# Tracked disaster response robot: product brief

## Who needs it, and why
- Regional nuclear emergency teams, who must find radiation sources in damaged buildings without sending people in.
- They keep a robot for many years and repair it in their own workshop with hand tools.
- Ten robots a year.

## What it must do
- Climb and descend stairs of 200 mm rise and 280 mm going, and turn on the spot on a 1.0 m square landing.
- Drive at 0.4 m/s or more on the flat.
- Carry 20 kg of extra gear on its deck.
- Work three hours on one charge, at a mean draw of 250 W from a 25.2 V supply. Recharge within 10 hours from the teams' 29.4 V, 5 A chargers.

## Limits
- At most 550 mm wide and 800 mm high, ready to drive.
- 45 kg without extra gear.
- Whatever stands up from the deck takes a 100 N sideways push by hand.
- It hangs level from a crane hook.
- Rain, rubble and dust; hosed down after each mission (IP65).
- Emergency stop to ISO 13850. It works without software and holds the robot on the stairs.

## What it carries
The teams already own these:
- gamma camera head, 100 x 100 x 140 mm, 1.4 kg
- laser rangefinder, 70 x 80 x 60 mm
- colour camera, 50 x 70 x 50 mm
- dose rate meter, 149 x 110 x 34 mm
- tablet computer, 186 x 290 x 20 mm, 1 kg
- radio relay, 110 x 70 x 28 mm, with two antennas
- pan-tilt camera, which must see forward past everything else

## Cost
- €60,000 to build, without the instruments.
- At most €5,000 of tooling before the first delivery.

## Who makes it
A small robotics firm with its own assembly and electronics benches. Its suppliers do casting, machining, sheet metal, welding, printing, plastics, rubber and circuit boards.

---

**Stairs, then a one-metre landing**

The nosings of a 200 by 280 mm stair lie 344 mm apart. A track that always touches two of them needs 688 mm between its axles, or 838 mm over its lugs. At the width I expect, its corners sweep 949 mm on a 1.0 m landing. Its 150 mm high nose also meets a 200 mm riser below the edge. So a fixed track loses.

I take a short main track, 529 mm between axles, and add swinging tracked arms, or flippers, with 350 mm between their axles. Two at the front would give 879 mm and at least two nosings. Four give 1,229 mm and at least three, and they can lift the belly off rubble. I choose four, although the second pair adds two drives and about 5 kg of flippers. Folded upright, the corners sweep 812 mm. Even with the centre of mass at deck height, 205 mm, the weight's line moves only 205 × 200/280 = 146 mm down the slope, and the lowest nosing lies at least 614 - 344 = 270 mm down it.

**What the axes must give**

I reckon with 72 kg, which is about 52 kg of robot and 20 kg of gear, or 706 N.

- Track, uphill: 706 × 0.58 / 2 × 0.0605 m = 12 N m a side, before friction.
- Track, turning: the tracks slip as the robot turns, so friction sets the limit. At 0.8 that is 0.8 × 706 / 2 = 282 N, or 17 N m, a side.
- Flipper, raising the robot on all four: 706/4 × 0.35 = 62 N m each with an even load.

A track drive therefore gets 25 N m rated and 50 at peak. A flipper drive gets 52 and 120, since lifts last seconds.

**One cartridge for six drives**

Gearmotors inside the hull would take the batteries' room and need a further drive out to each axle. I put each drive inside its axle instead. An aluminium tube of 83 mm holds a frameless motor, a spring-applied brake, an encoder and a size 20 strain wave reducer. The tube, housing and rotor shaft are the same in all six drives; ratio, winding and output differ. That serves the cost aim and the teams' stock of spares.

The flipper's motor gives 0.13 N m/A × 9 A × 160 × 0.65 = 122 N m. The track's motor turns at 3,580 rpm through 50:1, which moves the belt at 0.45 m/s. The 0.75 N m brakes hold 37 N m at a track and 120 N m at a flipper, before friction.

A hard landing on a flipper's tip would reach the reducer, which stands 191 N m in a shock. A tolerance ring slips at 150 N m, above the drive's peak; its scatter is to be measured. An absolute encoder behind it still reads the flipper's true angle. At 150 N m the stainless flipper shaft sees about 95 MPa of shear in its hollow 21 mm neck, and about the same in its hexagon.

The main drum turns round the flipper's cartridge on thin-section bearings and also carries the flipper belt's root pulley. So the flipper belts need no motors, and no wire enters a flipper. The rear axle is then full, so the track's cartridge sits 123.5 mm ahead of it and drives the drum by an 06B chain on equal sprockets of 30 teeth. At peak the chain pulls 50/0.0456 = 1.1 kN. It breaks at 8.9 kN, and the crossed roller bearing beside it is rated 7.6 kN. The chain runs greased in a sealed case.

**Belts and flippers**

Bought T10 toothed belts run on pulleys of 38 teeth, with a relief between two toothed rims for grit. Rubber treads are vulcanised onto them. These need the only moulds I allow, because the tooling budget is small. Two idlers lift the upper run of each main belt for about 400 N of tension a run. Polyethylene strips and skids back the belts where they meet stair edges.

Each flipper has a pocketed 7075 outer plate of 6 mm, a 3 mm inner arm and a rib between them. The tip axle is eccentric and tightens the belt.

**Hull, deck and instruments**

A cast hull needs patterns, and a welded one must be machined after it has warped. I screw milled 6061 end walls and side frames together, with laser-cut floor and lid over foam gaskets. Milled brackets at both ends carry the drives, and the seats of both sides are bored in one pass so that they line up. Round parts are turned, and bars are sawn and drilled. At ten a year all of this metalwork runs from programs without dies.

The deck is 3 mm plate on 12 mm bars. The gamma camera, rangefinder and colour camera go in a sealed box, 180 mm wide, at the front, with milled ends and bent sides. The radio sits on it in a milled case. Two bent brackets carry the dose meter, and the tablet in its tray. The pan-tilt camera stands on a fixed mast behind them and to their right, its axis 654 mm high against the tablet's 624 mm. Its own 0.5 N m axes need little, since the ball weighs about 0.25 kg. A telescopic mast would add an axis that the 800 mm limit doesn't ask for.

**Power, stop and cables**

Two 17.5 Ah packs plug into the hull's sides. They hold 2 × 25.2 × 17.5 = 882 Wh, which is 3.5 hours at 250 W. They are charged in place through a capped socket.

The stop button has two contacts. One drops the packs' relays; the other cuts the gate drivers and closes all brakes. Motor leads pass through 18 mm passages in the brackets. Three plugged cables leave the hull's lid and rise between the belts, so none crosses a track.

**Building and mending it**

Walls, frames and brackets come first, then the flipper cartridges, then the track cartridges, whose open bores let the rear flippers' leads be drawn in. Floor, boards and lid close the hull. Pulleys, belts, sleeves and chains follow, then deck, flippers, front box, tray and mast. The packs and side skirts go on last.

Both board trays slide out through a battery bay. A torn main belt is slower work: both flippers of that side, the skirt, the chain with its case and the sleeves must come off. The flippers' bonded bearings need a puller; whether hand tools do the rest is to be tried. Changing a pack means 21 small screws.

**Check against the brief**

- Stairs: a track needs 12 of its 25 N m and, evenly loaded, a flipper 62 of its 120; uneven loads must be worked out and climbing tested.
- Landing: the 812 mm swept fits; turning with the full load is to be tested.
- Speed: met, 0.45 m/s against 0.4.
- Width: met, 472 mm over the screw heads against 550.
- Height: met, about 720 mm with the camera at its worst angle against 800.
- Mass: missed. Hull and drives 18, drums and belts 5.5, flippers 10, packs 4, front stack 8, deck and mast 6 make 51.5 kg. Before release 51.5 - 45 = 6.5 kg must come out of the metalwork, or the buyer must accept 51.5 kg. The model doesn't have this cut yet; it still shows the metalwork at its full weight. The rear flippers must stay: without them the lowest nosing under the tracks can lie 344 - 529/2 = 80 mm up the slope from the middle, with the weight's line 146 mm down it, and the robot can tip over backwards.
- Extra 20 kg: to be tested. The two side bars alone, over 371 mm between the brackets, would see 48 MPa at a tapped hole; bending across the deck must be worked out.
- Three hours: met at 250 W with new packs; they must keep 750/882 = 85% of their charge. Recharging takes 35 Ah / 5 A = 7 hours plus the taper; to be tested.
- Side push: to be tested. As plain cantilevers, pushed at the tablet's top, the tray's brackets see 154 MPa, under the sheet's yield of about 190; the box's thin sides, the mast and the antennas must be worked out before release.
- Hanging level: to be tested. Each of the five eyes is rated 140 kg, or 95 kg at 45°; the slings' lengths must be worked out.
- IP65 and ISO 13850: to be tested. The brakes' 37 N m covers the 12 N m of the stairs. The teams must say whether tablet, dose meter and pan-tilt camera bear hosing.
- Instruments: met; all have a place, and the pan-tilt lens, its lower edge at 632 mm, looks over the tablet.
- Cost: not costed; quotes must show the €60,000 and the €5,000 of tooling. The shared cartridge, the screwed plates and the treads' moulds as the only ones serve it.

Some weak spots stay open. The belly clears the floor by only 21 mm, so the flippers must lift it over rubble; the buyer must be asked whether that will do. Only software keeps front and rear flippers apart; a wired interlock must be added. At the track's 50 N m peak the belt pulls 827 N, which can take 414 N from a slack run set to 400 N. The idlers must pull harder or the peak drop below 48 N m, and tooth jump needs a test.

design.py (build123d, millimetres) builds the pieces and their assembly, and ends with product, the parts list, where each made piece names the folder of its shop programs. Its other words: bodies: what moves as one, the first standing still; joins: how the copies of a body hold; joints: a tree, each at 0 in the pose drawn; couples: gears, screws, belts and cables; rolls: how it runs on the floor; cables: drawn only; order: each copy with the way it comes from, and how far; show: about six seconds of the product at work; along: threaded on before the wire is fixed; carries: the load of its use; yearly: how many are made in a year; spec: the ratings, loads, sizes and flows of such a product; drives: what moves each axis; tools: tool points with their payload; tolerances: datums, sizes and fits that matter, by piece. Part 1 of 5:

FILE: design.py
"""Six-track disaster response robot with four flippers, a gamma camera and a radio relay.

x is across the robot (+x is its left), y runs aft, z is up. Pieces on an axle have z along that axle,
measured outward from the robot's middle plane. Plates lie flat, with z through their thickness.
"""
import functools
import itertools
import math
from collections import defaultdict

from build123d import *


# ---------------------------------------------------------------- skeleton
AXLE_Z = 75  # axles above the floor, and radius over the lugs
WHEELBASE = 529
ARM = 350  # flipper, axle to tip axle
FRONT_RAISE, REAR_RAISE = 66.5, 50.5  # flippers above flat
LEFT, RIGHT, FRONT, REAR = 1, -1, -1, 1
SIDES = {LEFT: "left", RIGHT: "right"}
ENDS = {FRONT: "front", REAR: "rear"}
RAISE = {FRONT: FRONT_RAISE, REAR: REAR_RAISE}

# ---------------------------------------------------------------- shop standards
PITCH = {2.5: 0.45, 3: 0.5, 4: 0.7, 5: 0.8, 6: 1, 8: 1.25}  # ISO coarse threads
TAP_DRILL = {2.5: 2.05, 3: 2.5, 4: 3.3, 5: 4.2, 6: 5, 8: 6.8}
CLEAR = {2.5: 2.9, 3: 3.4, 4: 4.5, 5: 5.5, 6: 6.6, 8: 9}  # ISO 273 medium
CAP_HEAD = {2.5: 4.5, 3: 5.5, 4: 7, 5: 8.5, 6: 10}  # ISO 4762
BUTTON_HEAD = {3: 5.7, 4: 7.6, 5: 9.5, 6: 10.5, 8: 14}  # ISO 7380
FLAT_HEAD = 2.24  # ISO 10642 head, in diameters
CLINCH_HOLE, STANDOFF_H = 4.2, 8  # self-clinching M3 nuts and standoffs
PLAY, DRUM_PLAY = 0.04, 0.1  # off a spigot's diameter
TIGHT, TIGHT_IN_ACETAL = 0.02, 0.1  # off the bore of a pressed bearing, and off a keyway
PRESS, SLIP = 0.01, 0.02  # on a ground seat (m5) whose ring turns; off one (g6) whose ring stands
DOWEL, PIN = 5, 3  # ISO 2338, in reamed holes
FLOAT = 0.3  # end play of a bearing that doesn't locate
BOND = 0.02  # room for retaining compound
LEAD_IN = 0.5
EDGE_BREAK = 0.3  # cut edges that a hand meets are chamfered so in their programs, or tumbled
PIN_POSITION, FLANK_PLACE, FLAT_PLACE = 0.02, 0.02, 0.015  # held on reamed pin holes, on the flanks of the flipper hub and its seat, and on the hexagon's flats
CORD, CORD_GROOVE, CORD_DEPTH = 1.5, 2, 1.15  # O-rings
PANEL_HOLE = 16.2  # M16 glands, vents, sockets and buttons
BONDED_SEAL, WASHER_M6 = (3.6, 7.5, 1), (6.4, 12, 1.6)  # for M3; ISO 7089
GASKET_T, GASKET_W, CHANNEL_DEPTH, CHANNEL_W = 1.5, 3, 1, 3.6  # closed-cell foam, squeezed a third when metal meets metal

# ---------------------------------------------------------------- belts: T10 with a lugged tread
T10, TEETH = 10, 38
PITCH_R = TEETH * T10 / (2 * math.pi)
T10_LAND, T10_TOOTH, T10_ROOT, T10_TIP = 1, 2.5, 5.3, 3.5  # T10 profile, ISO 17396
PULLEY_D = 119  # T10 pulley of 38 teeth
GAP_W, GAP_DEPTH, GAP_FLANK, GAP_R = 6.6, 3.1, 25, 1.6  # round-bottomed tooth gap
RIM_W = 14  # each of the two toothed rims; grit escapes between them
TREAD_R, LUG_PITCH, LUG_ROOT, LUG_TIP_R = 64.5, 36, 8, 2.5
MAIN_BELT_Z, MAIN_BELT_W = 86, 50
FLIPPER_BELT_Z, FLIPPER_BELT_W = 183, 40
MAIN_BELT_TEETH, FLIPPER_BELT_TEETH = 144, 108

# ---------------------------------------------------------------- drive cartridge, the same in all six drives
BRACKET_HALF = 13  # the tube's flange seats here
SPIGOT_D, SPIGOT_L = 80, 6
FLANGE_D, FLANGE_T = 106, 5
TUBE_D, TUBE_BORE = 83, 74
SPLINE_Z = 105  # seat of the circular spline
SPLINE_D, SPLINE_W, SPLINE_HOLE = 70, 7.5, 3.5  # strain wave set, size 20
CUP_D, CUP_L, CUP_BOSS_D, CUP_BOSS_T, CUP_BORE, CUP_SCREW = 50.8, 21.3, 32, 4.3, 16, 5
WAVE_HUB_D, WAVE_HUB_L, WAVE_BORE = 20.9, 12.2, 9
CUP_ROOM = 54
WEB_END, TUBE_END = SPLINE_Z + 5, SPLINE_Z + 12
OUTPUT_Z = SPLINE_Z + CUP_L  # the flexspline's face
CLAMP_D, CLAMP_BORE, CLAMP_T = 37, 11, 2
PLATE_END = SPLINE_Z - SPLINE_W
PLATE_Z = 86  # bearing plate
HOUSING_Z, HOUSING_D, HOUSING_FLANGE = 40, 55, 81  # motor housing
STATOR_Z, STATOR_D, STATOR_BORE, ROTOR_BORE, WINDING_L, AIR_GAP = 54.5, 50, 35, 26, 4, 0.6
STACK, ROTOR_LAND = 26, 6  # the rotor is bonded on two lands
FLIPPER_RATIO, TRACK_RATIO = 160, 50
ROTOR_Z, ROTOR_END = STATOR_Z - 2, STATOR_Z + STACK + 2
WAVE_WASHER, WAVE_WASHER_Z, WAVE_WASHER_H = (15.3, 18.6, 0.25), HOUSING_Z + 1.5, 1  # 1.9 high when free
TAIL_BEARING_Z = WAVE_WASHER_Z + WAVE_WASHER_H  # its outer ring slides, and the washer preloads both rotor bearings
SPLINE_PIN, SPLINE_PIN_L, SPLINE_PIN_IN, SPLINE_PIN_CLEAR = 4, 36, 8, 4.1  # two dowels key the circular spline to the tube, for 230 N m, and line up plate and housing
LEAD_NOTCH_R, LEAD_NOTCH_W, LEAD_NOTCH_L = 19, 14, 11
BRAKE_D, BRAKE_L, BRAKE_FLANGE, BRAKE_BORE, BRAKE_HUB_L = 46, 27, 2, 6, 8
BRAKE_Z = HOUSING_Z - BRAKE_L
BRAKE_KEY_Z, WAVE_KEY_Z = HOUSING_Z - BRAKE_FLANGE - BRAKE_HUB_L / 2, SPLINE_Z - WAVE_HUB_L / 2
BRAKE_KEY, WAVE_KEY = (2, 8, 1.2), (3, 10, 1.8)  # DIN 6885: width, length, depth in the shaft
ENCODER_EAR, ENCODER_Z, ROTOR_TAIL = 2.5, 5, 8
BEARINGS = {"6714": (70, 85, 7), "6800": (10, 19, 5), "6801": (12, 21, 5), "6804": (20, 32, 7), "6805": (25, 37, 7), "6809": (45, 58, 7), "6816": (80, 100, 10), "RB3510": (35, 60, 10)}
SHOULDER_6800 = 12.5  # it meets the inner ring only
CIRCLIPS = {25: (23.9, 1.2, 1.3, 4.4), 35: (33, 1.5, 1.6, 5.6), 45: (42.5, 1.75, 1.85, 6.7)}  # DIN 471: groove, thickness, slot, lug

# flipper output: the slip clutch lies between reducer and shaft, so that the shaft's encoder reads the flipper itself
CLUTCH_Z, CLUTCH_D, CLUTCH_BORE, CLUTCH_W = 130, 35, 37, 14  # a tolerance ring slips on its core at 150 N m: over the drive's peak, under the reducer's shock limit
CORE_WEB_END, CORE_BORE, CORE_END = 133, 30, CLUTCH_Z + CLUTCH_W + 2  # the core's end is centred in the shaft's bell
BELL_Z, BELL_D, BELL_END, SHAFT_BORE = 127, 42, 148.5, 12.5
SNAP_GROOVE, SNAP_SLOT, SNAP_T, SNAP_W = 38.2, 1.6, 1.5, 2.3  # snap ring SB 37
READER_Z, READER_T, READER_D = 156, 4, 52  # floor of the encoder's room
MAGNET_Z, MAGNET_D, MAGNET_BORE, MAGNET_T = 149.5, 40, 28, 2
SHAFT_BEARING_Z = (READER_Z, 194)
STUB_END, STUB_SEAL_Z, STUB_SEAL = 209, 204, (25, 37, 5)
STUB_SLOT_R, STUB_SLOT_W, STUB_SLOT_L = 33.5, 5, 20  # way for the encoder's cable
HUB_Z, HUB_T, HUB_L, HUB_W, HUB_SCREW, HEXAGON = 210, 16, 62, 36, 24.5, 20
HUB_PLAY, HEXAGON_PLAY = 4 * FLANK_PLACE, 4 * FLAT_PLACE  # off the hub's width and the shaft's flats: they go in at their limits
JOURNAL_D, CENTRE_WASHER = 12, (8.4, 16, 1.6)

# track output and 06B chain (ISO 606)
CHAIN_PITCH, ROLLER_D, ROLLER_W, LINK_H, CHAIN_W, CHAIN_PIN = 9.525, 6.35, 5.72, 8.2, 13.5, 3.3
SPROCKET_TEETH, SPROCKET_D, SPROCKET_T, SPROCKET_Z = 30, 95, 5.3, 151
SPROCKET_R = CHAIN_PITCH / 2 / math.sin(math.pi / SPROCKET_TEETH)
SEAT_R, SPROCKET_FLANK, SPROCKET_PILOT, SPROCKET_HUB = 3.25, 22, 16, 81
HALF_TOOTH = 180 / SPROCKET_TEETH
CHAIN_RUN, CHAIN_CENTRES, CHAIN_DIP = 13, 123.5, 6  # pitches in each run; a jockey sprocket takes up the slack, and can dip the upper run 8 further
JOCKEY_TEETH, JOCKEY_D, JOCKEY_FLANK, JOCKEY_HUB, JOCKEY_L = 11, 37.5, 32, 23, 9
JOCKEY_Y = SPROCKET_R - CHAIN_DIP + CHAIN_PITCH / 2 / math.tan(math.pi / JOCKEY_TEETH)
TRACK_BEARING_Z, TRACK_SEAL_Z, TRACK_SEAL = 130, 141.5, (40, 52, 5)
NOSE_D, CAP_Z, CAP_BOSS = 75, 141, 58
CHAIN_CASE_Z, CHAIN_CASE_END, CHAIN_CASE_WALL, CHAIN_ROOM, CHAIN_COVER_T = 144, 161, 2, 51.5, 1.5
CHAIN_FLOOR = CHAIN_CASE_Z + CHAIN_CASE_WALL
CASE_SEAL, COVER_SEAL, SEAL_WALL, SEAL_LEDGE, SEAL_GAP = (85, 95, 4), (70, 80, 4), 2.5, 1, 3  # two lip seals on the sleeve close the greased case
CASE_SEAL_Z, COVER_SEAL_Z = CHAIN_FLOOR - SEAL_LEDGE - CASE_SEAL[2], CHAIN_CASE_END + SEAL_LEDGE
CHAIN_LUG_R, CHAIN_LUG_D, CHAIN_PILLAR, CHAIN_CORNER = 55.5, 8, -33, 4.5
SLIDE_W, SLIDE_LOW, SLIDE_HIGH, SLIDE_BAR, SLIDE_T, SLIDE_PLAY = 39, 7, 26, 6, 4.5, 0.1  # it carries the jockey; low and high from that one's axis
SLIDE_BACK, CHAIN_JACK_THREAD, CHAIN_JACK_L = 3, 8, 25
SLIDE_ROOF = math.ceil(JOCKEY_Y + SLIDE_HIGH + SLIDE_BACK)

# drum: main pulley, sleeve and root pulley
DRUM_BEARING_Z, SLEEVE_BEARING_Z = 88, 192
PULLEY_Z, PULLEY_END, PULLEY_BORE = MAIN_BELT_Z - 1, MAIN_BELT_Z + MAIN_BELT_W + 1, 97
GUIDE_D, GUIDE_T, SLEEVE_FLANGE_T = 128, 4, 3.5
NECK_D, SLEEVE_END, ROOT_WEB, ROOT_BORE, ROOT_HOLLOW, ROOT_WASHER_T = 70, 199, 5, 57, (78, 100), 2
ROOT_PIN_L, ROOT_PIN_IN, ROOT_PIN_HOLE = 12, 7.5, PIN - TIGHT_IN_ACETAL
TIP_Z, TIP_END = FLIPPER_BELT_Z - 0.5, FLIPPER_BELT_Z + FLIPPER_BELT_W + 0.5

# ---------------------------------------------------------------- flipper
OUTER_Z, OUTER_T, OUTER_R, OUTER_EDGE = 224, 6, 64, 3
OUTER_END = OUTER_Z + OUTER_T
SHAFT_END = OUTER_END - 0.5  # the centre screw clamps plate and hub against the shaft's shoulder
OUTER_SKIN, OUTER_RIM, OUTER_BOSS, OUTER_SPINE, OUTER_LEDGE = 1.5, 57, 23, 10, 3  # pockets in the inner face
ARM_Z, ARM_T, ARM_HUB_R, ARM_HALF, ARM_WAIST, WING_W = 175, 3, 62, 22, 170, 16
INNER_Z = ARM_Z + ARM_T
RIB_L, RIB_T, RIB_HOLE, RIB_HOLE_PITCH = 214, 8, 34, 48
SKID_L, SKID_IN, SKID_OUT, SKID_LIP, SKID_LIP_T, SKID_SCREW = 254, 48, 56.9, 61, 4, 52.5
SKID_END, SKID_GROOVE = HUB_Z + HUB_T, 9.1  # a skid bears in a groove of the plate, and its lip on the tips of the arm's wings
RIB_SCREWS, SKID_SCREWS, WING_SCREWS = (-99, 0, 99), (-110, 0, 110), (-60, 60)  # from the flipper's middle
ARM_BORE, ARM_FLANGE, ARM_LEDGE = 90, 122, (81.5, 1)  # the housing of the arm's bearing
TIP_RING_D, TIP_RING_BORE, TIP_RING_T = 126, 94, 3
TIP_HUB_D, TIP_HOLLOW, TIP_WEB, TIP_COLLAR, TOMMY_D, TOMMY_DEPTH = 42, 95, 5, 23.5, 2.5, 5
ECCENTRIC, ECCENTRIC_SET = 2, 60  # from this angle the tip axle turns 1 tighter or 3 slacker
TIP_BEARING_Z = (TIP_Z, OUTER_Z - BEARINGS["6804"][2] - FLOAT)

# ---------------------------------------------------------------- hull
HULL_FRONT, HULL_REAR, HULL_H = -195, 81, 98
HULL_Y, HULL_L = (HULL_FRONT + HULL_REAR) / 2, HULL_REAR - HULL_FRONT
WALL_HALF, WALL_T, FRAME_T = 153, 12, 12
HULL_HALF = WALL_HALF + FRAME_T
WALL_POCKETS, WALL_POCKET_DEPTH = ((20, 97, 76), (112, 147, 62)), 9  # from, to and height; the outer ones lie in the packs' guides
BAY_X, BAY_H, BAY_DEPTH, BAY_R = 105, 76, 6, 7  # the packs slide in the end walls
BAY_L = HULL_L - 2 * (WALL_T - BAY_DEPTH)
PACK_W, PAD_SIZE = 54, (150, 12, 3)
DOCK_X, DOCK_SIZE, DOCK_NOSE, DOCK_SCREWS = 98, (12, 32, 20), (9, 22, 10), [(0, -10), (0, 10)]  # the packs plug into these
POLE_D, POLE_L, POLES = 4, 29, {"red": -4, "black": 4}
FLOOR_T, LID_T, STRIP_T, STRIP_W = 3, 2, 4, 36
STRIP_FRONT, STRIP_REAR, CARRIER_T, CARRIER_EYE, CARRIER_SCREWS = HULL_FRONT - 4, 223, 6, 46, (-40, 66)  # the strip backs the belt as far as the rear pulley
CARRIER_BORE = BEARINGS["6816"][0] + PLAY
FLOOR_TOP, LID_Z = AXLE_Z - HULL_H / 2, AXLE_Z + HULL_H / 2
STRIP_X = MAIN_BELT_Z + MAIN_BELT_W / 2
PASSAGE, PASSAGE_SEAL, PASSAGES = 18, 20, {"flipper": -13, "track": 13}  # every plug of a drive passes them
BRACKET_BOLTS = [(x, h) for x in (-6.5, 6.5) for h in (-40, 40)]
BRACKET_DOWELS = [(0, -31), (0, 31)]
RAIL_H = 43.5  # middle of the frames' and walls' top and bottom rails
SKIRT_ROW_H, SCREW_IN = 45, 4  # the covers' screws lie outside their gaskets
FRAME_BOLTS = [(e * (HULL_L - WALL_T) / 2, h) for e in ENDS for h in (-RAIL_H, RAIL_H)]
SKIRT_ROWS = [(20 * k + 10, -SKIRT_ROW_H) for k in range(-6, 6)] + [(70 * k + 35, SKIRT_ROW_H) for k in range(-2, 2)]
WALL_SCREWS, FRAME_SCREWS = (-37, -27, -17, 17, 27, 37), (-100, -20, 20, 100)  # those in the walls lead the axle brackets' load into floor and lid
COVER_SCREWS = [(x, e * (HULL_L / 2 - SCREW_IN)) for x in WALL_SCREWS for e in ENDS] + [(s * (HULL_HALF - SCREW_IN), y) for s in SIDES for y in FRAME_SCREWS]
STRIP_SCREWS = [(0, e * (HULL_L / 2 - SCREW_IN)) for e in ENDS]
STRIP_HOLES = [(s * STRIP_X, y) for s in SIDES for _, y in STRIP_SCREWS]
LID_SOCKETS, LID_PLUG_TURNS = {"lan": (-20, 105), "buttons": (47, 105), "payload": (72, 105)}, {"lan": 180, "buttons": 90, "payload": 90}
LID_VENT = (-60, 75)  # a membrane lets the hull breathe as it cools
TRAY_W, TRAY_L, TRAY_T, PILLAR_H, PILLAR_FLATS = 204, 236, 2, 50, 5.5  # both trays come out through either pack's bay
PILLARS = [(97 * s, 39 * e) for s in SIDES for e in ENDS]
UPPER_Z = FLOOR_TOP + TRAY_T + PILLAR_H
UPPER_Y = (-100, 90)
DOCK_Z = UPPER_Z + TRAY_T + DOCK_SIZE[2] / 2
UPPER_WINDOWS = [(68 * s, 12) for s in SIDES]  # the bus goes down to the drivers here
PCB_T = 1.6
DRIVER_SIZE, DRIVER_PITCH = (84, 72), (96, 78)
DRIVER_HOLES = [(38 * i, 32 * j) for i in (-1, 1) for j in (-1, 1)]
DRIVERS = {(s, row): (s * DRIVER_PITCH[0] / 2, row * DRIVER_PITCH[1]) for s in SIDES for row in (-1, 0, 1)}  # front flipper, track, rear flipper
DRIVER_PLUGS = {"supply": (-20, 29), "motor": (14, 29), "hall": (-24, -30), "encoder": (-8, -30), "absolute": (9, -30), "brake": (26, -30), "bus": (-37, -10), "stop": (37.5, -18)}
BRIDGE_AT, BRIDGE_PITCH, HEAT_PAD = (14, 16), 17, (48, 12, 7)  # the pad is squeezed to 6 under the half bridges
POWER_SIZE, POWER_AT = (180, 84), (0, -54)
POWER_HOLES = [(86 * i, 38 * j) for i in (-1, 0, 1) for j in (-1, 1)]
POWER_PLUGS = {LEFT: (73, 36), RIGHT: (-73, 36), "payload": (52, 36), "buttons": (30, 36), "computer": (-20, 36), "stop": (-45, 36)}  # both packs first
DRIVE_PLUGS = {(s, row): (s * (42 + 15 * row), -36) for s, row in DRIVERS}
COMPUTER_SIZE, COMPUTER_AT = (85, 56, 20), (0, 58)
COMPUTER_HOLES = [(38 * i, 24 * j) for i in (-1, 1) for j in (-1, 1)]

# the main belt's tensioner: two toothed idlers on one bolt, clamped in a slot of the strip carrier
IDLER_TEETH, IDLER_D, IDLER_HUB, IDLER_HUB_L, IDLER_FOOT, IDLER_BOLT_L = 14, 42.6, 26, 4, 16, 60  # T10
IDLER_Y, IDLER_LIFT, IDLER_LIFTS = 190, 16.5, (11, 23)  # at the lowest lift the belt is 1 slack; the highest takes up 2 of stretch
IDLER_R = IDLER_TEETH * T10 / (2 * math.pi)
IDLER_H = PITCH_R - IDLER_R + IDLER_LIFT  # its axis above the axles
IDLER_END = MAIN_BELT_W / 2  # from the belt's middle
IDLER_Z = IDLER_END - RIM_W - IDLER_HUB_L
HORN_W, HORN_CROWN = 22, 6.5
TRACK_Y = WHEELBASE / 2 - CHAIN_CENTRES
MAIN_WHEELS = [((WHEELBASE, 0), PITCH_R), ((0, 0), PITCH_R), ((WHEELBASE / 2 + IDLER_Y, IDLER_H), IDLER_R)]  # middles and pitch radii, clockwise
FLIPPER_WHEELS = [((0, 0), PITCH_R), ((ARM, 0), PITCH_R)]

# ---------------------------------------------------------------- axle brackets, deck and skirts
LOBE_R, COLUMN_BAR, COLUMN_LEG, COLUMN_START, COLUMN_HALF = 54, 14, 8, -24, 8
BRACKET_L = {FRONT: WHEELBASE / 2 + HULL_FRONT, REAR: WHEELBASE / 2 - HULL_REAR}
COLUMN_END = {FRONT: 44, REAR: 150}
COLUMN_TAP = COLUMN_BAR + 1  # the deck's threads run out through the windows' round corners
BRACKET_RELIEF, BRACKET_RELIEFS = 22, [(CHAIN_CENTRES / 2, h) for h in (-38, 38)]  # they lighten the rear bracket
COLUMN_SCREWS, REAR_EYE = {FRONT: (-6, 26), REAR: (40, 132)}, -6  # with this eye the robot hangs level
DECK_Z, DECK_T, DECK_HALF, DECK_FRONT, DECK_REAR = 202, 3, 168, -338, 305
DECK_TOP = DECK_Z + DECK_T
NOTCH_HALF, NOTCH_Y = 92, -302
DECK_WINDOWS = [(0, -122, 236, 196), (-70, -258, 96, 44), (70, -258, 96, 44), (-66, 215, 90, 120), (0, 31, 88, 78)]  # middle and size; a hand reaches the lid's plugs through the last
DECK_GLANDS = {"hull": (-70, 48), "dosimeter": (60, 10), "payload": (72, 122), "buttons": (47, 122), "switch": (47, 170)}  # all between the belts
REAR_VENT, FRONT_VENT = (60, 225), (0, -80)  # in the floors of the two boxes
BAR = 12  # square bar of rails and cross bars
SKIRT_T = 1.5
RAIL_X = HULL_HALF - BAR / 2
RAIL_SCREWS, RAIL_SIDE_SCREWS, RAIL_SPARES = (-325, -205, -100, 20, 292), (-190, -90, 10, 110, 205), (235, 255, 275)
MAST_BAR_Y, MAST_RAIL_SCREWS = 92, (48, 149)  # a third cross bar and two more screws stiffen the deck under the mast
CROSS_L, CROSS_Y, CROSS_SCREWS = 305, (NOTCH_Y + BAR / 2, MAST_BAR_Y, DECK_REAR - BAR / 2), (-110, 110)
APRON_SCREWS, APRON_Z, APRON_T = (-60, 60), 188, 2
SKIRT_OUTLINE = [(-200, 26), (228, 26), (228, 40), (146, 152), (236, 140), (272, 124), (276, 130), (212, DECK_Z), (-220, DECK_Z), (-262, 150), (-200, 150)]
SKIRT_THROAT_R, LIP_W, LIP_LAP, LIP_T = 16, 15, 5, 1.5  # a rubber lip narrows the throat round the rear drum
STIFFENER_Z, STIFFENER_SCREWS, STIFFENER_SIZE = 62, (-162, -102, -42, 18), (200, 12, 4)  # inside the skirt, it presses on the pack

# ---------------------------------------------------------------- front stack
BOX_HALF, BOX_FRONT, BOX_REAR, BOX_Z, BOX_H = 90, -304, -20, 240, 254
BOX_Y, BOX_L = (BOX_FRONT + BOX_REAR) / 2, BOX_REAR - BOX_FRONT
SHEET, PANEL_T, PANEL_WEB, TOP_T, BASE_T = 1.5, 6, 2.5, 2, 3
BOX_TOP = BOX_Z + BOX_H + TOP_T
BASE_HALF, BASE_REAR, BASE_WAIST = 156, -15, 112
POST_X, POST_YS, POST_D, POST_WAIST = 140, (-259, -152, -45), 30, 18
POST_H = BOX_Z - BASE_T - DECK_TOP
PANEL_SIDE_SCREWS, PANEL_END_SCREWS = (20, 127, 240), (-76, 76)
SEAM_W, SEAM_IN, SEAM_GAP, SEAM_SCREWS = 15.5, 10.5, 0.2, (-45, 45)  # the sides of both boxes are flanged, screwed and sealed to floor and top
SEAM_HOLES = [(s * (BOX_HALF - SEAM_IN), BOX_Y + y) for s in SIDES for y in SEAM_SCREWS]
PANEL_ROWS = [(x, y) for x in PANEL_END_SCREWS for y in (BOX_FRONT + PANEL_T / 2, BOX_REAR - PANEL_T / 2)]
WINDOW_AT, WINDOW_FRAME, WINDOW_PANE, WINDOW_CLEAR, GLASS_T = (-33, 211), (70, 80), (56, 64), (50, 58), 2
WINDOW_SCREWS = [(31 * i, 36 * j) for i in (-1, 1) for j in (-1, 1)]
LENS_AT, LENS_PLATE, LENS_CLEAR, LENS_SCREWS, LENS_CORD_Z = (34, 193), (55, 72), 38, [(0, -31), (0, 31)], 2
LENS_LEAD, LENS_LEAD_ANGLE = 1.5, 20  # the O-ring's lead-in, ISO 3601-2
PINHOLE_H, PINHOLE_D, PINHOLE_CLEAR, PINHOLE_RING, PINHOLE_COVER = 83, 68, 63, 2, 1
BOX_GLANDS = [(50, 215), (40, 180), (-55, 165)]  # supply, payload Ethernet, hull Ethernet
DETECTOR_SIZE, DETECTOR_Y, DETECTOR_SCREWS = (100, 140, 100), -200, [(35 * i, 45 * j) for i in (-1, 1) for j in (-1, 1)]
CRADLE_HALF, CRADLE_FOOT, CRADLE_L, CRADLE_SCREWS = 55, 74, 120, [(67 * i, 45 * j) for i in (-1, 1) for j in (-1, 1)]
CRADLE_H = PINHOLE_H - DETECTOR_SIZE[2] / 2
MODULE_SIZE, MODULE_SCREWS = (110, 70, 28), [(-40, 0), (40, 0)]  # switches and converters
HUB_H = 80  # sensor hub on the rear panel
CASE_SIZE, CASE_BACK, CASE_WALL, CASE_LID = (178, 93, 52), -221, 2.5, 3
CASE_SCREWS = [(82 * i, 39.5 * j) for i in (-1, 1) for j in (-1, 1)]
CASE_FEET, CASE_FOOT_Z, CASE_CABLE = (-82, 82), 20, (55, 16)
CASE_GLAND, LID_GLAND, LID_EARTH, RADIO_AT = (-55, 0), (-64, 31), (-68, 13), (18, 4)
BRIDGE_Y, BRIDGE_L, BRIDGE_LOW, BRIDGE_STEP, BRIDGE_X, BRIDGE_LIP = -150, 140, 460, (532, 550), 76, 54
BRIDGE_SCREWS, BRIDGE_LOW_Z, BRIDGE_HIGH_Z, BRIDGE_TOP_X = (-57, 57), 470, 574, 63
BRACE, BRACE_Z = 8, 524  # two square bars tie the tray's brackets together
DOSIMETER_SCREWS, DOSIMETER_SIZE = [(46 * i, 10 * j) for i in (-1, 1) for j in (-1, 1)], (110, 34)
TOP_Z, TOP_HALF, TOP_FRONT, TOP_REAR, TOP_RIM = 598, 98, -324, 17, 14  # tablet tray
TOP_Y = (TOP_FRONT + TOP_REAR) / 2
TABLET_SIZE, TABLET_Y, CUSHION_T = (186, 290, 20), -163, 3
TABLET_Z = TOP_Z + SHEET + CUSHION_T
BUMPER_L, BUMPER_T, PORT_COVER, PORT_COVER_X, TABLET_PLUG, TABLET_PLUG_X, PORT_H = 24, 1.5, (22, 2, 8), -48, (14, 12, 7), 44, 13.5
SEAM, TABLET_SEAM_H = 0.6, 8  # width and depth of the seams in the bought housings
RIM_SLOT, RIM_SLOT_H = (24, 4), 9.5  # for a third strap
TRAY_WINDOW, TRAY_WINDOW_YS = (96, 104), (-222, -104)  # the tablet's back is cooled through tray and cushion
STRAP_YS, STRAP_W, STRAP_T = (-243, -55), 25, 1.5
STUB_AERIAL_AT, AERIAL_HOLE = (45, 2), 6.5
STAY, STAY_WALL, STAY_X, STAY_LOW, STAY_SCREWS = 20, 3, 78, 300, (320, 460)  # antenna post
GUSSET_T, GUSSET_Z, GUSSET_HIGH, GUSSET_END, GUSSET_TAB, GUSSET_SCREWS = 3, 526, 576, 117, 24, (548, 568)

# ---------------------------------------------------------------- rear box and mast
REAR_X, REAR_Y, REAR_W, REAR_L, REAR_H = 90, 170, 140, 184, 167
REAR_TOP = DECK_TOP + REAR_H + TOP_T
REAR_SIDE_SCREWS, REAR_END_SCREWS = (30, 148), (-50, 50)
REAR_ROWS = [(x, e * (REAR_L - PANEL_T) / 2) for x in REAR_END_SCREWS for e in ENDS]
REAR_SEAM_SCREWS = (-28, 28)
REAR_SEAM_HOLES = [(s * (REAR_W / 2 - SEAM_IN), y) for s in SIDES for y in REAR_SEAM_SCREWS]
REAR_SOCKETS, REAR_BUTTONS = [(10, -42), (48, -55), (37, 12)], [(12, 68), (42, 68)]
REAR_MODULE_H, STOP_H, STOP_HOLE = 90, 115, 22.3  # the stop button is on the back
RELEASE_AT, CHARGE_AT = (22, 65), (-22, 65)  # under it, the brakes' release button and the charging socket
REAR_JACKS, JACK_EARTHS, JACK_HOLE, EARTH_AT = [(-12, 148), (42, 148)], [(-24, 148), (54, 148)], 9.5, (22, 96)
ANGLE_X, ANGLE_W, ANGLE_H, ANGLE_FOOT, ANGLE_T, ANGLE_SCREWS, ANGLE_UP, ANGLE_OUT = 100, 100, 47, 38, 2, (-36, 36), 36, 26
ANGLE_TONGUE = (42, 7)  # its foot runs on beside the box
MAST, MAST_X, MAST_Y, MAST_TOP = 30, -147, 115, 585
MAST_SLOT, MAST_LIP, MAST_ROOM, MAST_CORE, MAST_BORE = 8, 2, 16.5, 12, 6.8  # 30 mm profile, slot 8
MAST_SEAT = MAST + 0.2
FOOT_CHEEKS, FOOT_YS, FOOT_H, FOOT_FLOOR = (3, 12), (55, 142), 45, 10  # the bolts draw the thin cheek onto the mast
FOOT_BOLTS, FOOT_SCREW_X, FOOT_SCREW_YS = (26, 39), -143, (66, MAST_BAR_Y, 132)
FOOT_SCREWS = [(FOOT_SCREW_X, y) for y in FOOT_SCREW_YS]
HEAD_PLATE_T, HEAD_LIP, HEAD_SCREWS = 4, 2, [(-156, 52), (-156, 70)]  # the plate on the mast; its lips keep it from turning
BALL_AT, BALL_R, BALL_REACH, BALL_DIP = (-156, 102, 654), 51, 137, 11  # the camera's back, and from there to the tilt axis
BALL_BASE_R, BALL_BASE_L, BALL_NECK_R, BALL_NOSE, BALL_LENS_D = 49, 60, 42, 62, 44
BALL_TONGUE, BALL_FOOT_D = 20, 32
BALL_VENTS, BALL_VENT_Z, BALL_VENT_W, BALL_VENT_R = ((5, 52), (-45, -10)), 40, 14, 38  # on each side of the base, in degrees above level
SCALLOP_R, SCALLOP_DEPTH, SCALLOP_Z, BALL_SEAMS = 16, 8, 84, (0, 25)  # in the top of the yoke; the seams in degrees from the ball's equator
PAN_RANGE, TILT_RANGE = (-170, 170), (-30, 90)  # tilt is measured down from the pan axis

# ---------------------------------------------------------------- fittings
GLAND_H, GLAND_BORE, GLAND_THREAD, NUT_T, VENT_H = 23, 8, 8, 3, 7
COAX_D, COAX_LANES = 2.5, (-2, 2)
PHASE_WIRE, SUPPLY_WIRE = {"track": 2.5, "flipper": 1.8}, 3  # single cores in PTFE, for 200 C: 2.5, 1 and 4 mm2
MOTOR_PITCH, SUPPLY_PINS, LANES, LANE_PITCH = 3.5, {"black": -2.5, "red": 2.5}, (1.3, 3.7), 2.6  # MR30 and XT30 plugs; the leads' places in a passage
HEX = {3: (5.5, 2, 2.4), 6: (10, 4, 5.2)}  # across flats, head (ISO 4017), nut (ISO 4032)
SOCKET_FACE, SOCKET_TAIL, PLUG_SEAT, PLUG_L, PLUG_BEND, PLUG_ARM = 4, 15, -4.5, 55, 40, 29  # M12 connectors, IEC 61076-2-101
BUTTON_TAIL, JACK_TAIL, STOP_TAIL = 26, 10, 47
ROD_AERIAL, STUB_AERIAL, AERIAL_TAIL = (9, 115), (6, 66), 12  # diameter and height; the tail leaves 6 of thread for the SMA plug
RANGEFINDER_SIZE, CAMERA_SIZE = (70, 80, 60), (50, 70, 50)
TIE_W, TIE_T, MAST_TIES, POST_TIE = 3.6, 1, (370, 470), 515
MAST_CABLE, POST_CABLE = 19, 13  # from the middle of what they are tied to


# ================================================================ patterns and features
X, Y, Z = Vector(1, 0, 0), Vector(0, 1, 0), Vector(0, 0, 1)
UP, DOWN = (Align.CENTER, Align.CENTER, Align.MIN), (Align.CENTER, Align.CENTER, Align.MAX)


def circle_of(d, count, start=0):
    return [(d / 2 * math.cos(a), d / 2 * math.sin(a)) for a in (math.radians(start + 360 * k / count) for k in range(count))]


FLANGE_BOLTS = circle_of(94, 6)
SPLINE_HOLES = circle_of(62, 16)
LEAD_HOLE, SPLINE_PINS = SPLINE_HOLES[0], [SPLINE_HOLES[5], SPLINE_HOLES[-5]]  # in a flipper drive the first takes the encoder's cable
SPLINE_BOLTS = [p for p in SPLINE_HOLES if p not in SPLINE_PINS]
CUP_BOLTS = circle_of(24, 8)
BRAKE_BOLTS = circle_of(40, 3, 60)
READER_BOLTS = circle_of(46, 2, 90)
GUIDE_BOLTS = circle_of(106.5, 6)
SLEEVE_BOLTS = circle_of(105, 6, 30)
RING_BOLTS = circle_of(76, 10)
SPROCKET_BOLTS = circle_of(27, 6)
ROOT_BOLTS, ROOT_PINS = circle_of(64, 6), circle_of(64, 6, 30)
CAP_BOLTS, CHAIN_CASE_BOLTS = circle_of(67.5, 4), circle_of(67.5, 4, 45)
ARM_BOLTS = circle_of(104, 6, 30)
TIP_BOLTS = circle_of(104, 8)
HUB_BOLTS = [(-HUB_SCREW, 0), (HUB_SCREW, 0)]


def moved(points, by):
    return [(x + by[0], y + by[1]) for x, y in points]


def swung(points, angle):
    return [tuple(Vector(p).rotate(Axis.Z, angle))[:2] for p in points]


def mouths(points, out=Z):
    """A place at each point, with z pointing out of the face."""
    return [Plane(origin=p, z_dir=out).location for p in points]


def above(points, z):
    return mouths([(x, y, z) for x, y in points], Z)


def below(points, z):
    return mouths([(x, y, z) for x, y in points], -Z)


def drill(places, d, depth):
    with Locations(*places):
        Cylinder(d / 2, depth, align=DOWN, mode=Mode.SUBTRACT)


def tap(places, size, depth, through=False):
    """A plain thread; a blind one is drilled three pitches deeper."""
    drill(places, size, depth)
    if not through:
        drill(places, TAP_DRILL[size], depth + 3 * PITCH[size])


def countersink(places, size, depth):
    drill(places, CLEAR[size], depth)
    with Locations(*places):
        Cone(CLEAR[size] / 2, FLAT_HEAD * size / 2, (FLAT_HEAD * size - CLEAR[size]) / 2, align=DOWN, mode=Mode.SUBTRACT)


def pierce(points, d):
    """Round holes in a sketch."""
    with Locations(*points):
        Circle(d / 2, mode=Mode.SUBTRACT)


def loop(centres, r):
    """The outline round two wheels of one size, the first at the origin, in a sketch."""
    with Locations((centres / 2, 0)):
        SlotCenterToCenter(centres, 2 * r)


def disc(d, start, end, mode=Mode.ADD):
    with Locations((0, 0, start)):
        Cylinder(d / 2, end - start, align=UP, mode=mode)


def hexagon(across, start, end, mode=Mode.ADD):
    with BuildSketch(Plane.XY.offset(start)) as flats:
        RegularPolygon(across / 2, 6, major_radius=False)
    extrude(flats.sketch, amount=end - start, mode=mode)


def contour(steps, way):
    """The (r, z) line of a stepped shaft (way 1) or bore (-1). steps: (diameter, where it starts), and last where it ends.
    Each step that faces an end gets a lead-in."""
    *rows, end = steps
    radii, starts = [way * d / 2 for d, _ in rows], [z for _, z in rows] + [end]
    line = []
    for k, r in enumerate(radii):
        for z, others, into in ((starts[k], radii[:k], 1), (starts[k + 1], radii[k + 1:], -1)):
            rise = r - max(others, default=r - 9)
            c = min(LEAD_IN, round(rise * 0.4, 1), round((starts[k + 1] - starts[k]) / 4, 1))
            line += [(abs(r - c), z), (abs(r), z + into * c)][::into] if c >= 0.3 else [(abs(r), z)]
    return line


def blind_bore(steps):
    """The line of a stepped bore, from its mouth to the rim of its flat floor."""
    return contour(steps, -1)[:-2] + [(steps[-2][0] / 2, steps[-1])]


def rounded_box(size, corner):
    with BuildSketch() as plan:
        RectangleRounded(*size[:2], corner)
    extrude(plan.sketch, amount=size[2])


def spun(points, mode=Mode.ADD):
    with BuildSketch(Plane.XZ) as section:
        with BuildLine():
            Polyline(*points, close=True)
        make_face()
    revolve(section.sketch, Axis.Z, mode=mode)


def turned(outside, inside=None):
    bore = contour(inside, -1) if inside else [(0, outside[0][1]), (0, outside[-1])]
    spun(contour(outside, 1) + bore[::-1])


def cord_groove(d, z):
    return (d - 2 * CORD_DEPTH, z), (d - PLAY, z + CORD_GROOVE)


def clip_groove(d, z, beyond=0):
    return (CIRCLIPS[d][0], z), (d + beyond, z + CIRCLIPS[d][2])


def folded(line, thick, width):
    """Sheet bent along a middle line in XZ, at an inner radius of one thickness; the width is centred on y = 0."""
    with BuildSketch(Plane.XZ) as section:
        with BuildLine() as middle:
            FilletPolyline(*line, radius=1.5 * thick)
        trace(middle.line, line_width=thick)
    extrude(section.sketch, amount=width / 2, both=True)


# ================================================================ drive cartridge
TUBE_CORD_Z, PILOT_CORD_Z = BRACKET_HALF - 3.5, WEB_END + 2.5
TUBE_PROFILE = (((SPIGOT_D - PLAY, BRACKET_HALF - SPIGOT_L), *cord_groove(SPIGOT_D, TUBE_CORD_Z), (FLANGE_D, BRACKET_HALF), (TUBE_D, BRACKET_HALF + FLANGE_T), (BEARINGS["6816"][0] - BOND, DRUM_BEARING_Z), TUBE_END),
                ((TUBE_BORE, BRACKET_HALF - SPIGOT_L), (TUBE_D - 4, BRACKET_HALF + FLANGE_T), (SPLINE_D, HOUSING_FLANGE), (CUP_ROOM, SPLINE_Z), (TUBE_BORE, WEB_END), TUBE_END))
HOUSING_PROFILE = (((HOUSING_D, HOUSING_Z), (SPLINE_D - PLAY, HOUSING_FLANGE), PLATE_Z),
                   ((15, HOUSING_Z), (BEARINGS["6800"][1] + SLIP, WAVE_WASHER_Z), (48.4, TAIL_BEARING_Z + 5), (STATOR_D + 0.05, STATOR_Z), PLATE_Z))
PLATE_PROFILE = (((SPLINE_D - PLAY, PLATE_Z), PLATE_END), ((BEARINGS["6801"][1] + BOND, PLATE_Z), (19, PLATE_Z + 5), (53, PLATE_Z + 6), PLATE_END))
ROTOR_PROFILE = (((BRAKE_BORE - 0.02, ROTOR_TAIL), (BEARINGS["6800"][0] + PRESS, HOUSING_Z + 0.5), (SHOULDER_6800, TAIL_BEARING_Z + 5), (29, ROTOR_Z - 2), (ROTOR_BORE - 0.03, ROTOR_Z),
                  (14.5, ROTOR_Z + ROTOR_LAND), (ROTOR_BORE - 0.03, ROTOR_END - ROTOR_LAND), (14.5, ROTOR_END), (BEARINGS["6801"][0] + PRESS, PLATE_Z), (WAVE_BORE - 0.02, SPLINE_Z - WAVE_HUB_L), SPLINE_Z - 0.3), None)
PILOT_ROWS = ((TUBE_BORE - PLAY, WEB_END), *cord_groove(TUBE_BORE, PILOT_CORD_Z), (SPLINE_D, TUBE_END))
STUB_PROFILE = ((*PILOT_ROWS, (59, 132), (52, READER_Z + 3), (41, READER_Z + 8), (48.5, SLEEVE_BEARING_Z - 5), (BEARINGS["6809"][0] - SLIP, SLEEVE_BEARING_Z - FLOAT), *clip_groove(45, SLEEVE_END + FLOAT, -SLIP), STUB_END),
                ((CUP_ROOM, WEB_END), (BEARINGS["6805"][1] - TIGHT, READER_Z), (35, READER_Z + 7), (BEARINGS["6805"][1] - TIGHT, SHAFT_BEARING_Z[1]), STUB_END))
CUP_ROWS = ((CUP_BORE - 0.02, OUTPUT_Z - 3),)
CORE_PROFILE = ((*CUP_ROWS, (CUP_BOSS_D, OUTPUT_Z), (CLUTCH_D, CLUTCH_Z), CORE_END), ((SHAFT_BORE, OUTPUT_Z - 3), (CORE_BORE, CORE_WEB_END), CORE_END))
BELL_LINE = blind_bore(((CLUTCH_BORE, BELL_Z), (SNAP_GROOVE, CLUTCH_Z - SNAP_SLOT), (CLUTCH_BORE, CLUTCH_Z), (CLUTCH_D + PLAY, CLUTCH_Z + CLUTCH_W), CORE_END))
FLIPPER_SHAFT_PROFILE = (((BELL_D, BELL_Z), (MAGNET_BORE + 4, BELL_END), (MAGNET_BORE - 0.03, MAGNET_Z), (BEARINGS["6805"][0] + PRESS, READER_Z), (21, READER_Z + 9),
                          (BEARINGS["6805"][0] + PRESS, SHAFT_BEARING_Z[1] - 2), *clip_groove(25, SHAFT_BEARING_Z[1] + 7), (23.5, HUB_Z), (JOURNAL_D - 0.1, HUB_Z + HUB_T - 0.5), SHAFT_END), None)
CROSS_BORE, CROSS_D, CROSS_W = BEARINGS["RB3510"]
NOSE_END = CAP_Z - 0.1  # the cap presses the bearing's split ring shut
NOSE_PROFILE = ((*PILOT_ROWS, (NOSE_D, TRACK_BEARING_Z - 3), NOSE_END), ((CUP_ROOM, WEB_END), (CROSS_D + SLIP, TRACK_BEARING_Z), NOSE_END))
CAP_PROFILE = (((CROSS_D - PLAY, TRACK_BEARING_Z + CROSS_W), (NOSE_D, CAP_Z), (CAP_BOSS - DRUM_PLAY, CHAIN_CASE_Z), TRACK_SEAL_Z + TRACK_SEAL[2]),
               ((48, TRACK_BEARING_Z + CROSS_W), (TRACK_SEAL[1], TRACK_SEAL_Z), TRACK_SEAL_Z + TRACK_SEAL[2]))
TRACK_SHAFT_PROFILE = ((*CUP_ROWS, (CROSS_BORE - 0.1, OUTPUT_Z), *clip_groove(35, TRACK_BEARING_Z - CIRCLIPS[35][2], PRESS), (TRACK_SEAL[0], TRACK_BEARING_Z + CROSS_W),
                        (SPROCKET_PILOT - PLAY, SPROCKET_Z), SPROCKET_Z + 4), None)


def spline_holes(z, depth, pin=SPLINE_PIN_CLEAR):
    drill(above(SPLINE_BOLTS, z), CLEAR[3], depth)
    drill(above(SPLINE_PINS, z), pin, depth)


def make_axle_tube():
    with BuildPart() as tube:
        turned(*TUBE_PROFILE)
        drill(below(FLANGE_BOLTS, BRACKET_HALF), CLEAR[5], FLANGE_T)
        spline_holes(WEB_END, WEB_END - SPLINE_Z, SPLINE_PIN)
    return tube.part


def make_motor_housing():
    with BuildPart() as housing:
        turned(*HOUSING_PROFILE)
        spline_holes(PLATE_Z, PLATE_Z - HOUSING_FLANGE)
        tap(below(BRAKE_BOLTS, HOUSING_Z), 3, TAIL_BEARING_Z + 5 - HOUSING_Z, through=True)
        with BuildSketch(Plane.XY.offset(HOUSING_Z)):  # the motor's leads leave here
            with Locations((LEAD_NOTCH_R, 0)):
                RectangleRounded(HOUSING_D / 2, LEAD_NOTCH_W, 3.5, align=(Align.MIN, Align.CENTER))
        extrude(amount=LEAD_NOTCH_L, mode=Mode.SUBTRACT)
    return housing.part


def make_bearing_plate():
    with BuildPart() as plate:
        turned(*PLATE_PROFILE)
        spline_holes(PLATE_END, PLATE_END - PLATE_Z)
    return plate.part


def key_seat(shaft, z, key):
    """The floor of a keyway on the +x side of a shaft."""
    return Plane(origin=(shaft / 2 - key[2], 0, z), x_dir=Z, z_dir=X)


def make_rotor_shaft():
    with BuildPart() as shaft:
        turned(*ROTOR_PROFILE)
        for d, z, key in ((BRAKE_BORE, BRAKE_KEY_Z, BRAKE_KEY), (WAVE_BORE, WAVE_KEY_Z, WAVE_KEY)):
            with BuildSketch(key_seat(d, z, key)):
                SlotOverall(key[1], key[0] - TIGHT)
            extrude(amount=key[0], mode=Mode.SUBTRACT)
        tap(above([(0, 0)], ROTOR_PROFILE[0][-1]), 3, 8)
    return shaft.part


def make_clamp_ring():
    with BuildPart() as ring:
        with BuildSketch():
            Circle(CLAMP_D / 2)
            pierce([(0, 0)], CLAMP_BORE)
            pierce(CUP_BOLTS, CLEAR[CUP_SCREW])
        extrude(amount=CLAMP_T)
    return ring.part


def make_stub():
    with BuildPart() as stub:
        turned(*STUB_PROFILE)
        tap(below(SPLINE_BOLTS[1:], WEB_END), 3, 7.5)
        drill(below(SPLINE_PINS, WEB_END), SPLINE_PIN, SPLINE_PIN_IN + 1)
        tap(below(READER_BOLTS, READER_Z), 2.5, 5)
        with BuildSketch(Plane.XY.offset(WEB_END)):
            with Locations((STUB_SLOT_R - STUB_SLOT_L / 2, 0)):
                SlotOverall(STUB_SLOT_L, STUB_SLOT_W)
        extrude(amount=STUB_SLOT_L, mode=Mode.SUBTRACT)
    return stub.part


def make_clutch_core():  # it is screwed to the flexspline
    with BuildPart() as core:
        turned(*CORE_PROFILE)
        tap(below(CUP_BOLTS, OUTPUT_Z), CUP_SCREW, CORE_WEB_END - OUTPUT_Z, through=True)
    return core.part


def make_flipper_shaft():  # the tolerance ring grips in its bell
    with BuildPart() as shaft:
        turned(*FLIPPER_SHAFT_PROFILE)
        spun([(0, BELL_Z), *BELL_LINE, (0, CORE_END)], Mode.SUBTRACT)
        with BuildSketch(Plane.XY.offset(HUB_Z)):
            Circle(HEXAGON)
            RegularPolygon((HEXAGON - HEXAGON_PLAY) / 2, 6, major_radius=False, mode=Mode.SUBTRACT)
        extrude(amount=HUB_T, mode=Mode.SUBTRACT)
        drill(below([(0, 0)], CORE_END), SHAFT_BORE, 48)  # lightens it
        tap(above([(0, 0)], SHAFT_END), 8, 20.5)
    return shaft.part


def make_track_nose():
    with BuildPart() as nose:
        turned(*NOSE_PROFILE)
        tap(below(SPLINE_BOLTS, WEB_END), 3, 7.5)
        drill(below(SPLINE_PINS, WEB_END), SPLINE_PIN, SPLINE_PIN_IN + 1)
        tap(above(CAP_BOLTS + CHAIN_CASE_BOLTS, NOSE_END), 3, 10)
    return nose.part

def make_nose_cap():
    with BuildPart() as cap:
        turned(*CAP_PROFILE)
        countersink(above(CAP_BOLTS, CHAIN_CASE_Z), 3, CHAIN_CASE_Z - CAP_Z)
        drill(above(CHAIN_CASE_BOLTS, CHAIN_CASE_Z), CLEAR[3], CHAIN_CASE_Z - CAP_Z)
    return cap.part


def make_track_shaft():
    with BuildPart() as shaft:
        turned(*TRACK_SHAFT_PROFILE)
        drill(below([(0, 0)], OUTPUT_Z - 3), SHAFT_BORE, 20)  # lightens it
        tap(below(CUP_BOLTS, OUTPUT_Z), CUP_SCREW, 7)
        tap(above(SPROCKET_BOLTS, SPROCKET_Z), 5, 8)
    return shaft.part


def sprocket_rim(d):
    r, ease, rise = d / 2, 1, 4  # the teeth narrow to their tips
    return [(r - rise, 0), (r, ease), (r, SPROCKET_T - ease), (r - rise, SPROCKET_T)]


DRIVE_SPROCKET_LINES, RING_SPROCKET_LINES = ((sprocket_rim(SPROCKET_D), contour(((bore, 0), SPROCKET_T), -1)) for bore in (SPROCKET_PILOT, NECK_D))
JOCKEY_LINES = ([*sprocket_rim(JOCKEY_D), (JOCKEY_HUB / 2, SPROCKET_T), (JOCKEY_HUB / 2, JOCKEY_L)], contour(((BEARINGS["6800"][1] - PRESS, 0), (17, BEARINGS["6800"][2]), JOCKEY_L), -1))


def sprocket(lines, teeth=SPROCKET_TEETH, flank=SPROCKET_FLANK):
    spun(lines[0] + lines[1][::-1])
    r, lean = CHAIN_PITCH / 2 / math.sin(math.pi / teeth), math.radians(flank)
    seat = (r - SEAT_R * math.sin(lean), SEAT_R * math.cos(lean))
    tip = (seat[0] + 5 * math.cos(lean), seat[1] + 5 * math.sin(lean))
    with BuildSketch() as gap:
        with BuildLine():
            ThreePointArc(seat, (r - SEAT_R, 0), (seat[0], -seat[1]))
            Polyline((seat[0], -seat[1]), (tip[0], -tip[1]), tip, seat)
        make_face()
    with BuildSketch() as gaps:
        with PolarLocations(0, teeth):
            add(gap.sketch)
    extrude(gaps.sketch, amount=SPROCKET_T, dir=Z, mode=Mode.SUBTRACT)


def make_drive_sprocket():
    with BuildPart() as wheel:
        sprocket(DRIVE_SPROCKET_LINES)
        drill(above(swung(SPROCKET_BOLTS, -HALF_TOOTH), SPROCKET_T), CLEAR[5], SPROCKET_T)
        drill(above(circle_of(56, 6, 30 - HALF_TOOTH), SPROCKET_T), 20, SPROCKET_T)  # lighten it
    return wheel.part


def make_ring_sprocket():
    with BuildPart() as wheel:
        sprocket(RING_SPROCKET_LINES)
        drill(above(swung(RING_BOLTS, -HALF_TOOTH), SPROCKET_T), CLEAR[3], SPROCKET_T)
    return wheel.part


def make_jockey_sprocket():
    with BuildPart() as wheel:
        sprocket(JOCKEY_LINES, JOCKEY_TEETH, JOCKEY_FLANK)
    return wheel.part


SLIDE_Z, SLIDE_END, SLIDE_PIN_END = CHAIN_FLOOR + SLIDE_PLAY, CHAIN_CASE_END - SLIDE_PLAY, SPROCKET_Z + BEARINGS["6800"][2] - 0.2


def make_jockey_slide():  # the jack screw bears on its bar, in line with the chain
    with BuildPart() as slide:
        with BuildSketch(Plane.XY.offset(SLIDE_Z)):
            with Locations((0, -SLIDE_LOW)):
                RectangleRounded(SLIDE_W, SLIDE_LOW + SLIDE_HIGH, CHAIN_CORNER + 0.5, align=(Align.CENTER, Align.MIN))
        extrude(amount=SLIDE_END - SLIDE_Z)
        with Locations((0, SLIDE_HIGH - SLIDE_BAR, SLIDE_Z + SLIDE_T)):
            Box(SLIDE_W, SLIDE_LOW + SLIDE_HIGH, SLIDE_END - SLIDE_Z, align=(Align.CENTER, Align.MAX, Align.MIN), mode=Mode.SUBTRACT)
        disc(SHOULDER_6800, SLIDE_Z, SPROCKET_Z)
        disc(BEARINGS["6800"][0] - SLIP, SLIDE_Z, SLIDE_PIN_END)
        tap(above([(0, 0)], SLIDE_PIN_END), 3, SLIDE_PIN_END - SLIDE_Z, through=True)
    return slide.part


CHAIN_MIDDLE, CHAIN_CASE_TOP, DRUM_AT = CHAIN_CENTRES / 2, SLIDE_ROOF + CHAIN_JACK_THREAD, (CHAIN_CENTRES, 0)
CHAIN_LUGS = [(x + CHAIN_CENTRES * (x > 0), y) for x, y in circle_of(2 * CHAIN_LUG_R, 4, 45)]
CHAIN_COVER_SCREWS = [*CHAIN_LUGS, (CHAIN_MIDDLE, CHAIN_PILLAR), *[(CHAIN_MIDDLE + x, CHAIN_CASE_TOP - CHAIN_JACK_THREAD / 2) for x in (-16, 16)]]
CHAIN_JACK_Z = (CHAIN_FLOOR + CHAIN_CASE_END) / 2


def chain_case_outline():
    with BuildSketch() as outline:
        loop(CHAIN_CENTRES, CHAIN_ROOM + CHAIN_CASE_WALL)
        with Locations(*CHAIN_LUGS):
            Circle(CHAIN_LUG_D / 2)
        with Locations((CHAIN_MIDDLE, 0)):
            RectangleRounded(SLIDE_W + 3 * CHAIN_CASE_WALL, CHAIN_CASE_TOP, 2, align=(Align.CENTER, Align.MIN))
        rim = [v for v in outline.vertices() if abs(math.hypot(v.X - min(max(v.X, 0), CHAIN_CENTRES), v.Y) - CHAIN_ROOM - CHAIN_CASE_WALL) < 0.01]
        fillet([v for v in rim if min(abs(v.X), abs(v.X - CHAIN_CENTRES)) > 1 and abs(v.Y) > 1], CHAIN_CORNER)
    return outline.sketch


def seal_boss(seal, mouth):
    """A boss round the sleeve, whose seal goes in at this mouth and stops on a ledge."""
    shaft, outside, wide = seal
    with Locations(mouth):
        Cylinder(outside / 2 + SEAL_WALL, wide + SEAL_LEDGE, align=DOWN)
    drill([mouth], outside, wide)
    drill([mouth], shaft + SEAL_GAP, wide + SEAL_LEDGE)
    with Locations(mouth):
        Cone(outside / 2, outside / 2 + LEAD_IN, LEAD_IN, align=DOWN, mode=Mode.SUBTRACT)


def chain_case(side):
    """A tray round both sprockets, screwed to the track drive's nose; the jockey's slide runs in its turret."""
    outline = chain_case_outline()
    with BuildPart() as case:
        with BuildSketch(Plane.XY.offset(CHAIN_CASE_Z)):
            add(outline)
            pierce([(0, 0)], CAP_BOSS)
        extrude(amount=CHAIN_CASE_END - CHAIN_CASE_Z)
        with BuildSketch(Plane.XY.offset(CHAIN_FLOOR)):
            loop(CHAIN_CENTRES, CHAIN_ROOM)
            with Locations((CHAIN_MIDDLE, 0)):
                RectangleRounded(SLIDE_W + 3 * SLIDE_PLAY, SLIDE_ROOF, CHAIN_CORNER, align=(Align.CENTER, Align.MIN))
            pierce([(CHAIN_MIDDLE, CHAIN_PILLAR)], CHAIN_LUG_D)
        extrude(amount=CHAIN_CASE_END - CHAIN_FLOOR, mode=Mode.SUBTRACT)
        seal_boss(CASE_SEAL, *below([DRUM_AT], CASE_SEAL_Z))
        drill(above(CHAIN_CASE_BOLTS, CHAIN_FLOOR), CLEAR[3], CHAIN_CASE_WALL)
        tap(above(CHAIN_COVER_SCREWS, CHAIN_CASE_END), 3, 8)
        tap(mouths([(CHAIN_MIDDLE, CHAIN_CASE_TOP, CHAIN_JACK_Z)], Y), 6, CHAIN_JACK_THREAD, through=True)
        if side == RIGHT:
            mirror(about=Plane.XZ, mode=Mode.REPLACE)
    return case.part


def make_left_chain_case():
    return chain_case(LEFT)


def make_right_chain_case():
    return chain_case(RIGHT)


def chain_cover(side):
    outline = chain_case_outline()
    with BuildPart() as cover:
        with BuildSketch(Plane.XY.offset(CHAIN_CASE_END)):
            add(outline)
            pierce(CHAIN_COVER_SCREWS, CLEAR[3])
        extrude(amount=CHAIN_COVER_T)
        seal_boss(COVER_SEAL, *above([DRUM_AT], COVER_SEAL_Z + COVER_SEAL[2]))
        if side == RIGHT:
            mirror(about=Plane.XZ, mode=Mode.REPLACE)
    return cover.part


def make_left_chain_cover():
    return chain_cover(LEFT)


def make_right_chain_cover():
    return chain_cover(RIGHT)


# ================================================================ drums and belts
def toothed(start, end, relief):
    return (PULLEY_D, start), (relief, start + RIM_W), (PULLEY_D, end - RIM_W), end


MAIN_PULLEY_PROFILE = (toothed(PULLEY_Z, PULLEY_END, 102), ((BEARINGS["6816"][1] - TIGHT, PULLEY_Z), (PULLEY_BORE, DRUM_BEARING_Z + 10), PULLEY_END))
GUIDE_PROFILE = (((GUIDE_D, PULLEY_Z - GUIDE_T), (BEARINGS["6816"][1] - DRUM_PLAY, PULLEY_Z), DRUM_BEARING_Z), ((TUBE_D + 1.5, PULLEY_Z - GUIDE_T), (PULLEY_BORE, PULLEY_Z - 1), DRUM_BEARING_Z))
SLEEVE_PROFILE = (((PULLEY_BORE - DRUM_PLAY, PULLEY_END - 3), (GUIDE_D, PULLEY_END), (CASE_SEAL[0], PULLEY_END + SLEEVE_FLANGE_T), (SPROCKET_HUB, CHAIN_FLOOR), (NECK_D - PLAY, SPROCKET_Z), SLEEVE_END),
                  ((90, PULLEY_END - 3), (70, PULLEY_END), (64, SPROCKET_Z - 4), (55, SLEEVE_BEARING_Z - 5), (BEARINGS["6809"][1] - TIGHT, SLEEVE_BEARING_Z), SLEEVE_END))
ROOT_PULLEY_PROFILE = (toothed(TIP_Z, TIP_END, 108), ((NECK_D + 0.1, TIP_Z), (ROOT_BORE, SLEEVE_END), (ROOT_HOLLOW[1], SLEEVE_END + ROOT_WEB), TIP_END))
TIP_PULLEY_PROFILE = (toothed(TIP_Z, TIP_END, 104), ((BEARINGS["6804"][1] - TIGHT_IN_ACETAL, TIP_Z), (29.5, TIP_Z + 7), (BEARINGS["6804"][1] - TIGHT_IN_ACETAL, TIP_BEARING_Z[1]), TIP_END))
ARM_SEAT_END = ARM_Z + BEARINGS["6714"][2]
ARM_HOUSING_PROFILE = (((ARM_BORE - PLAY, ARM_Z - ARM_LEDGE[1]), (ARM_FLANGE, INNER_Z), ARM_SEAT_END), ((ARM_LEDGE[0], ARM_Z - ARM_LEDGE[1]), (BEARINGS["6714"][1] - TIGHT, ARM_Z), ARM_SEAT_END))
IDLER_BEARING_Z, IDLER_SEAT = (IDLER_Z, IDLER_END - BEARINGS["6800"][2]), BEARINGS["6800"][1] - TIGHT_IN_ACETAL
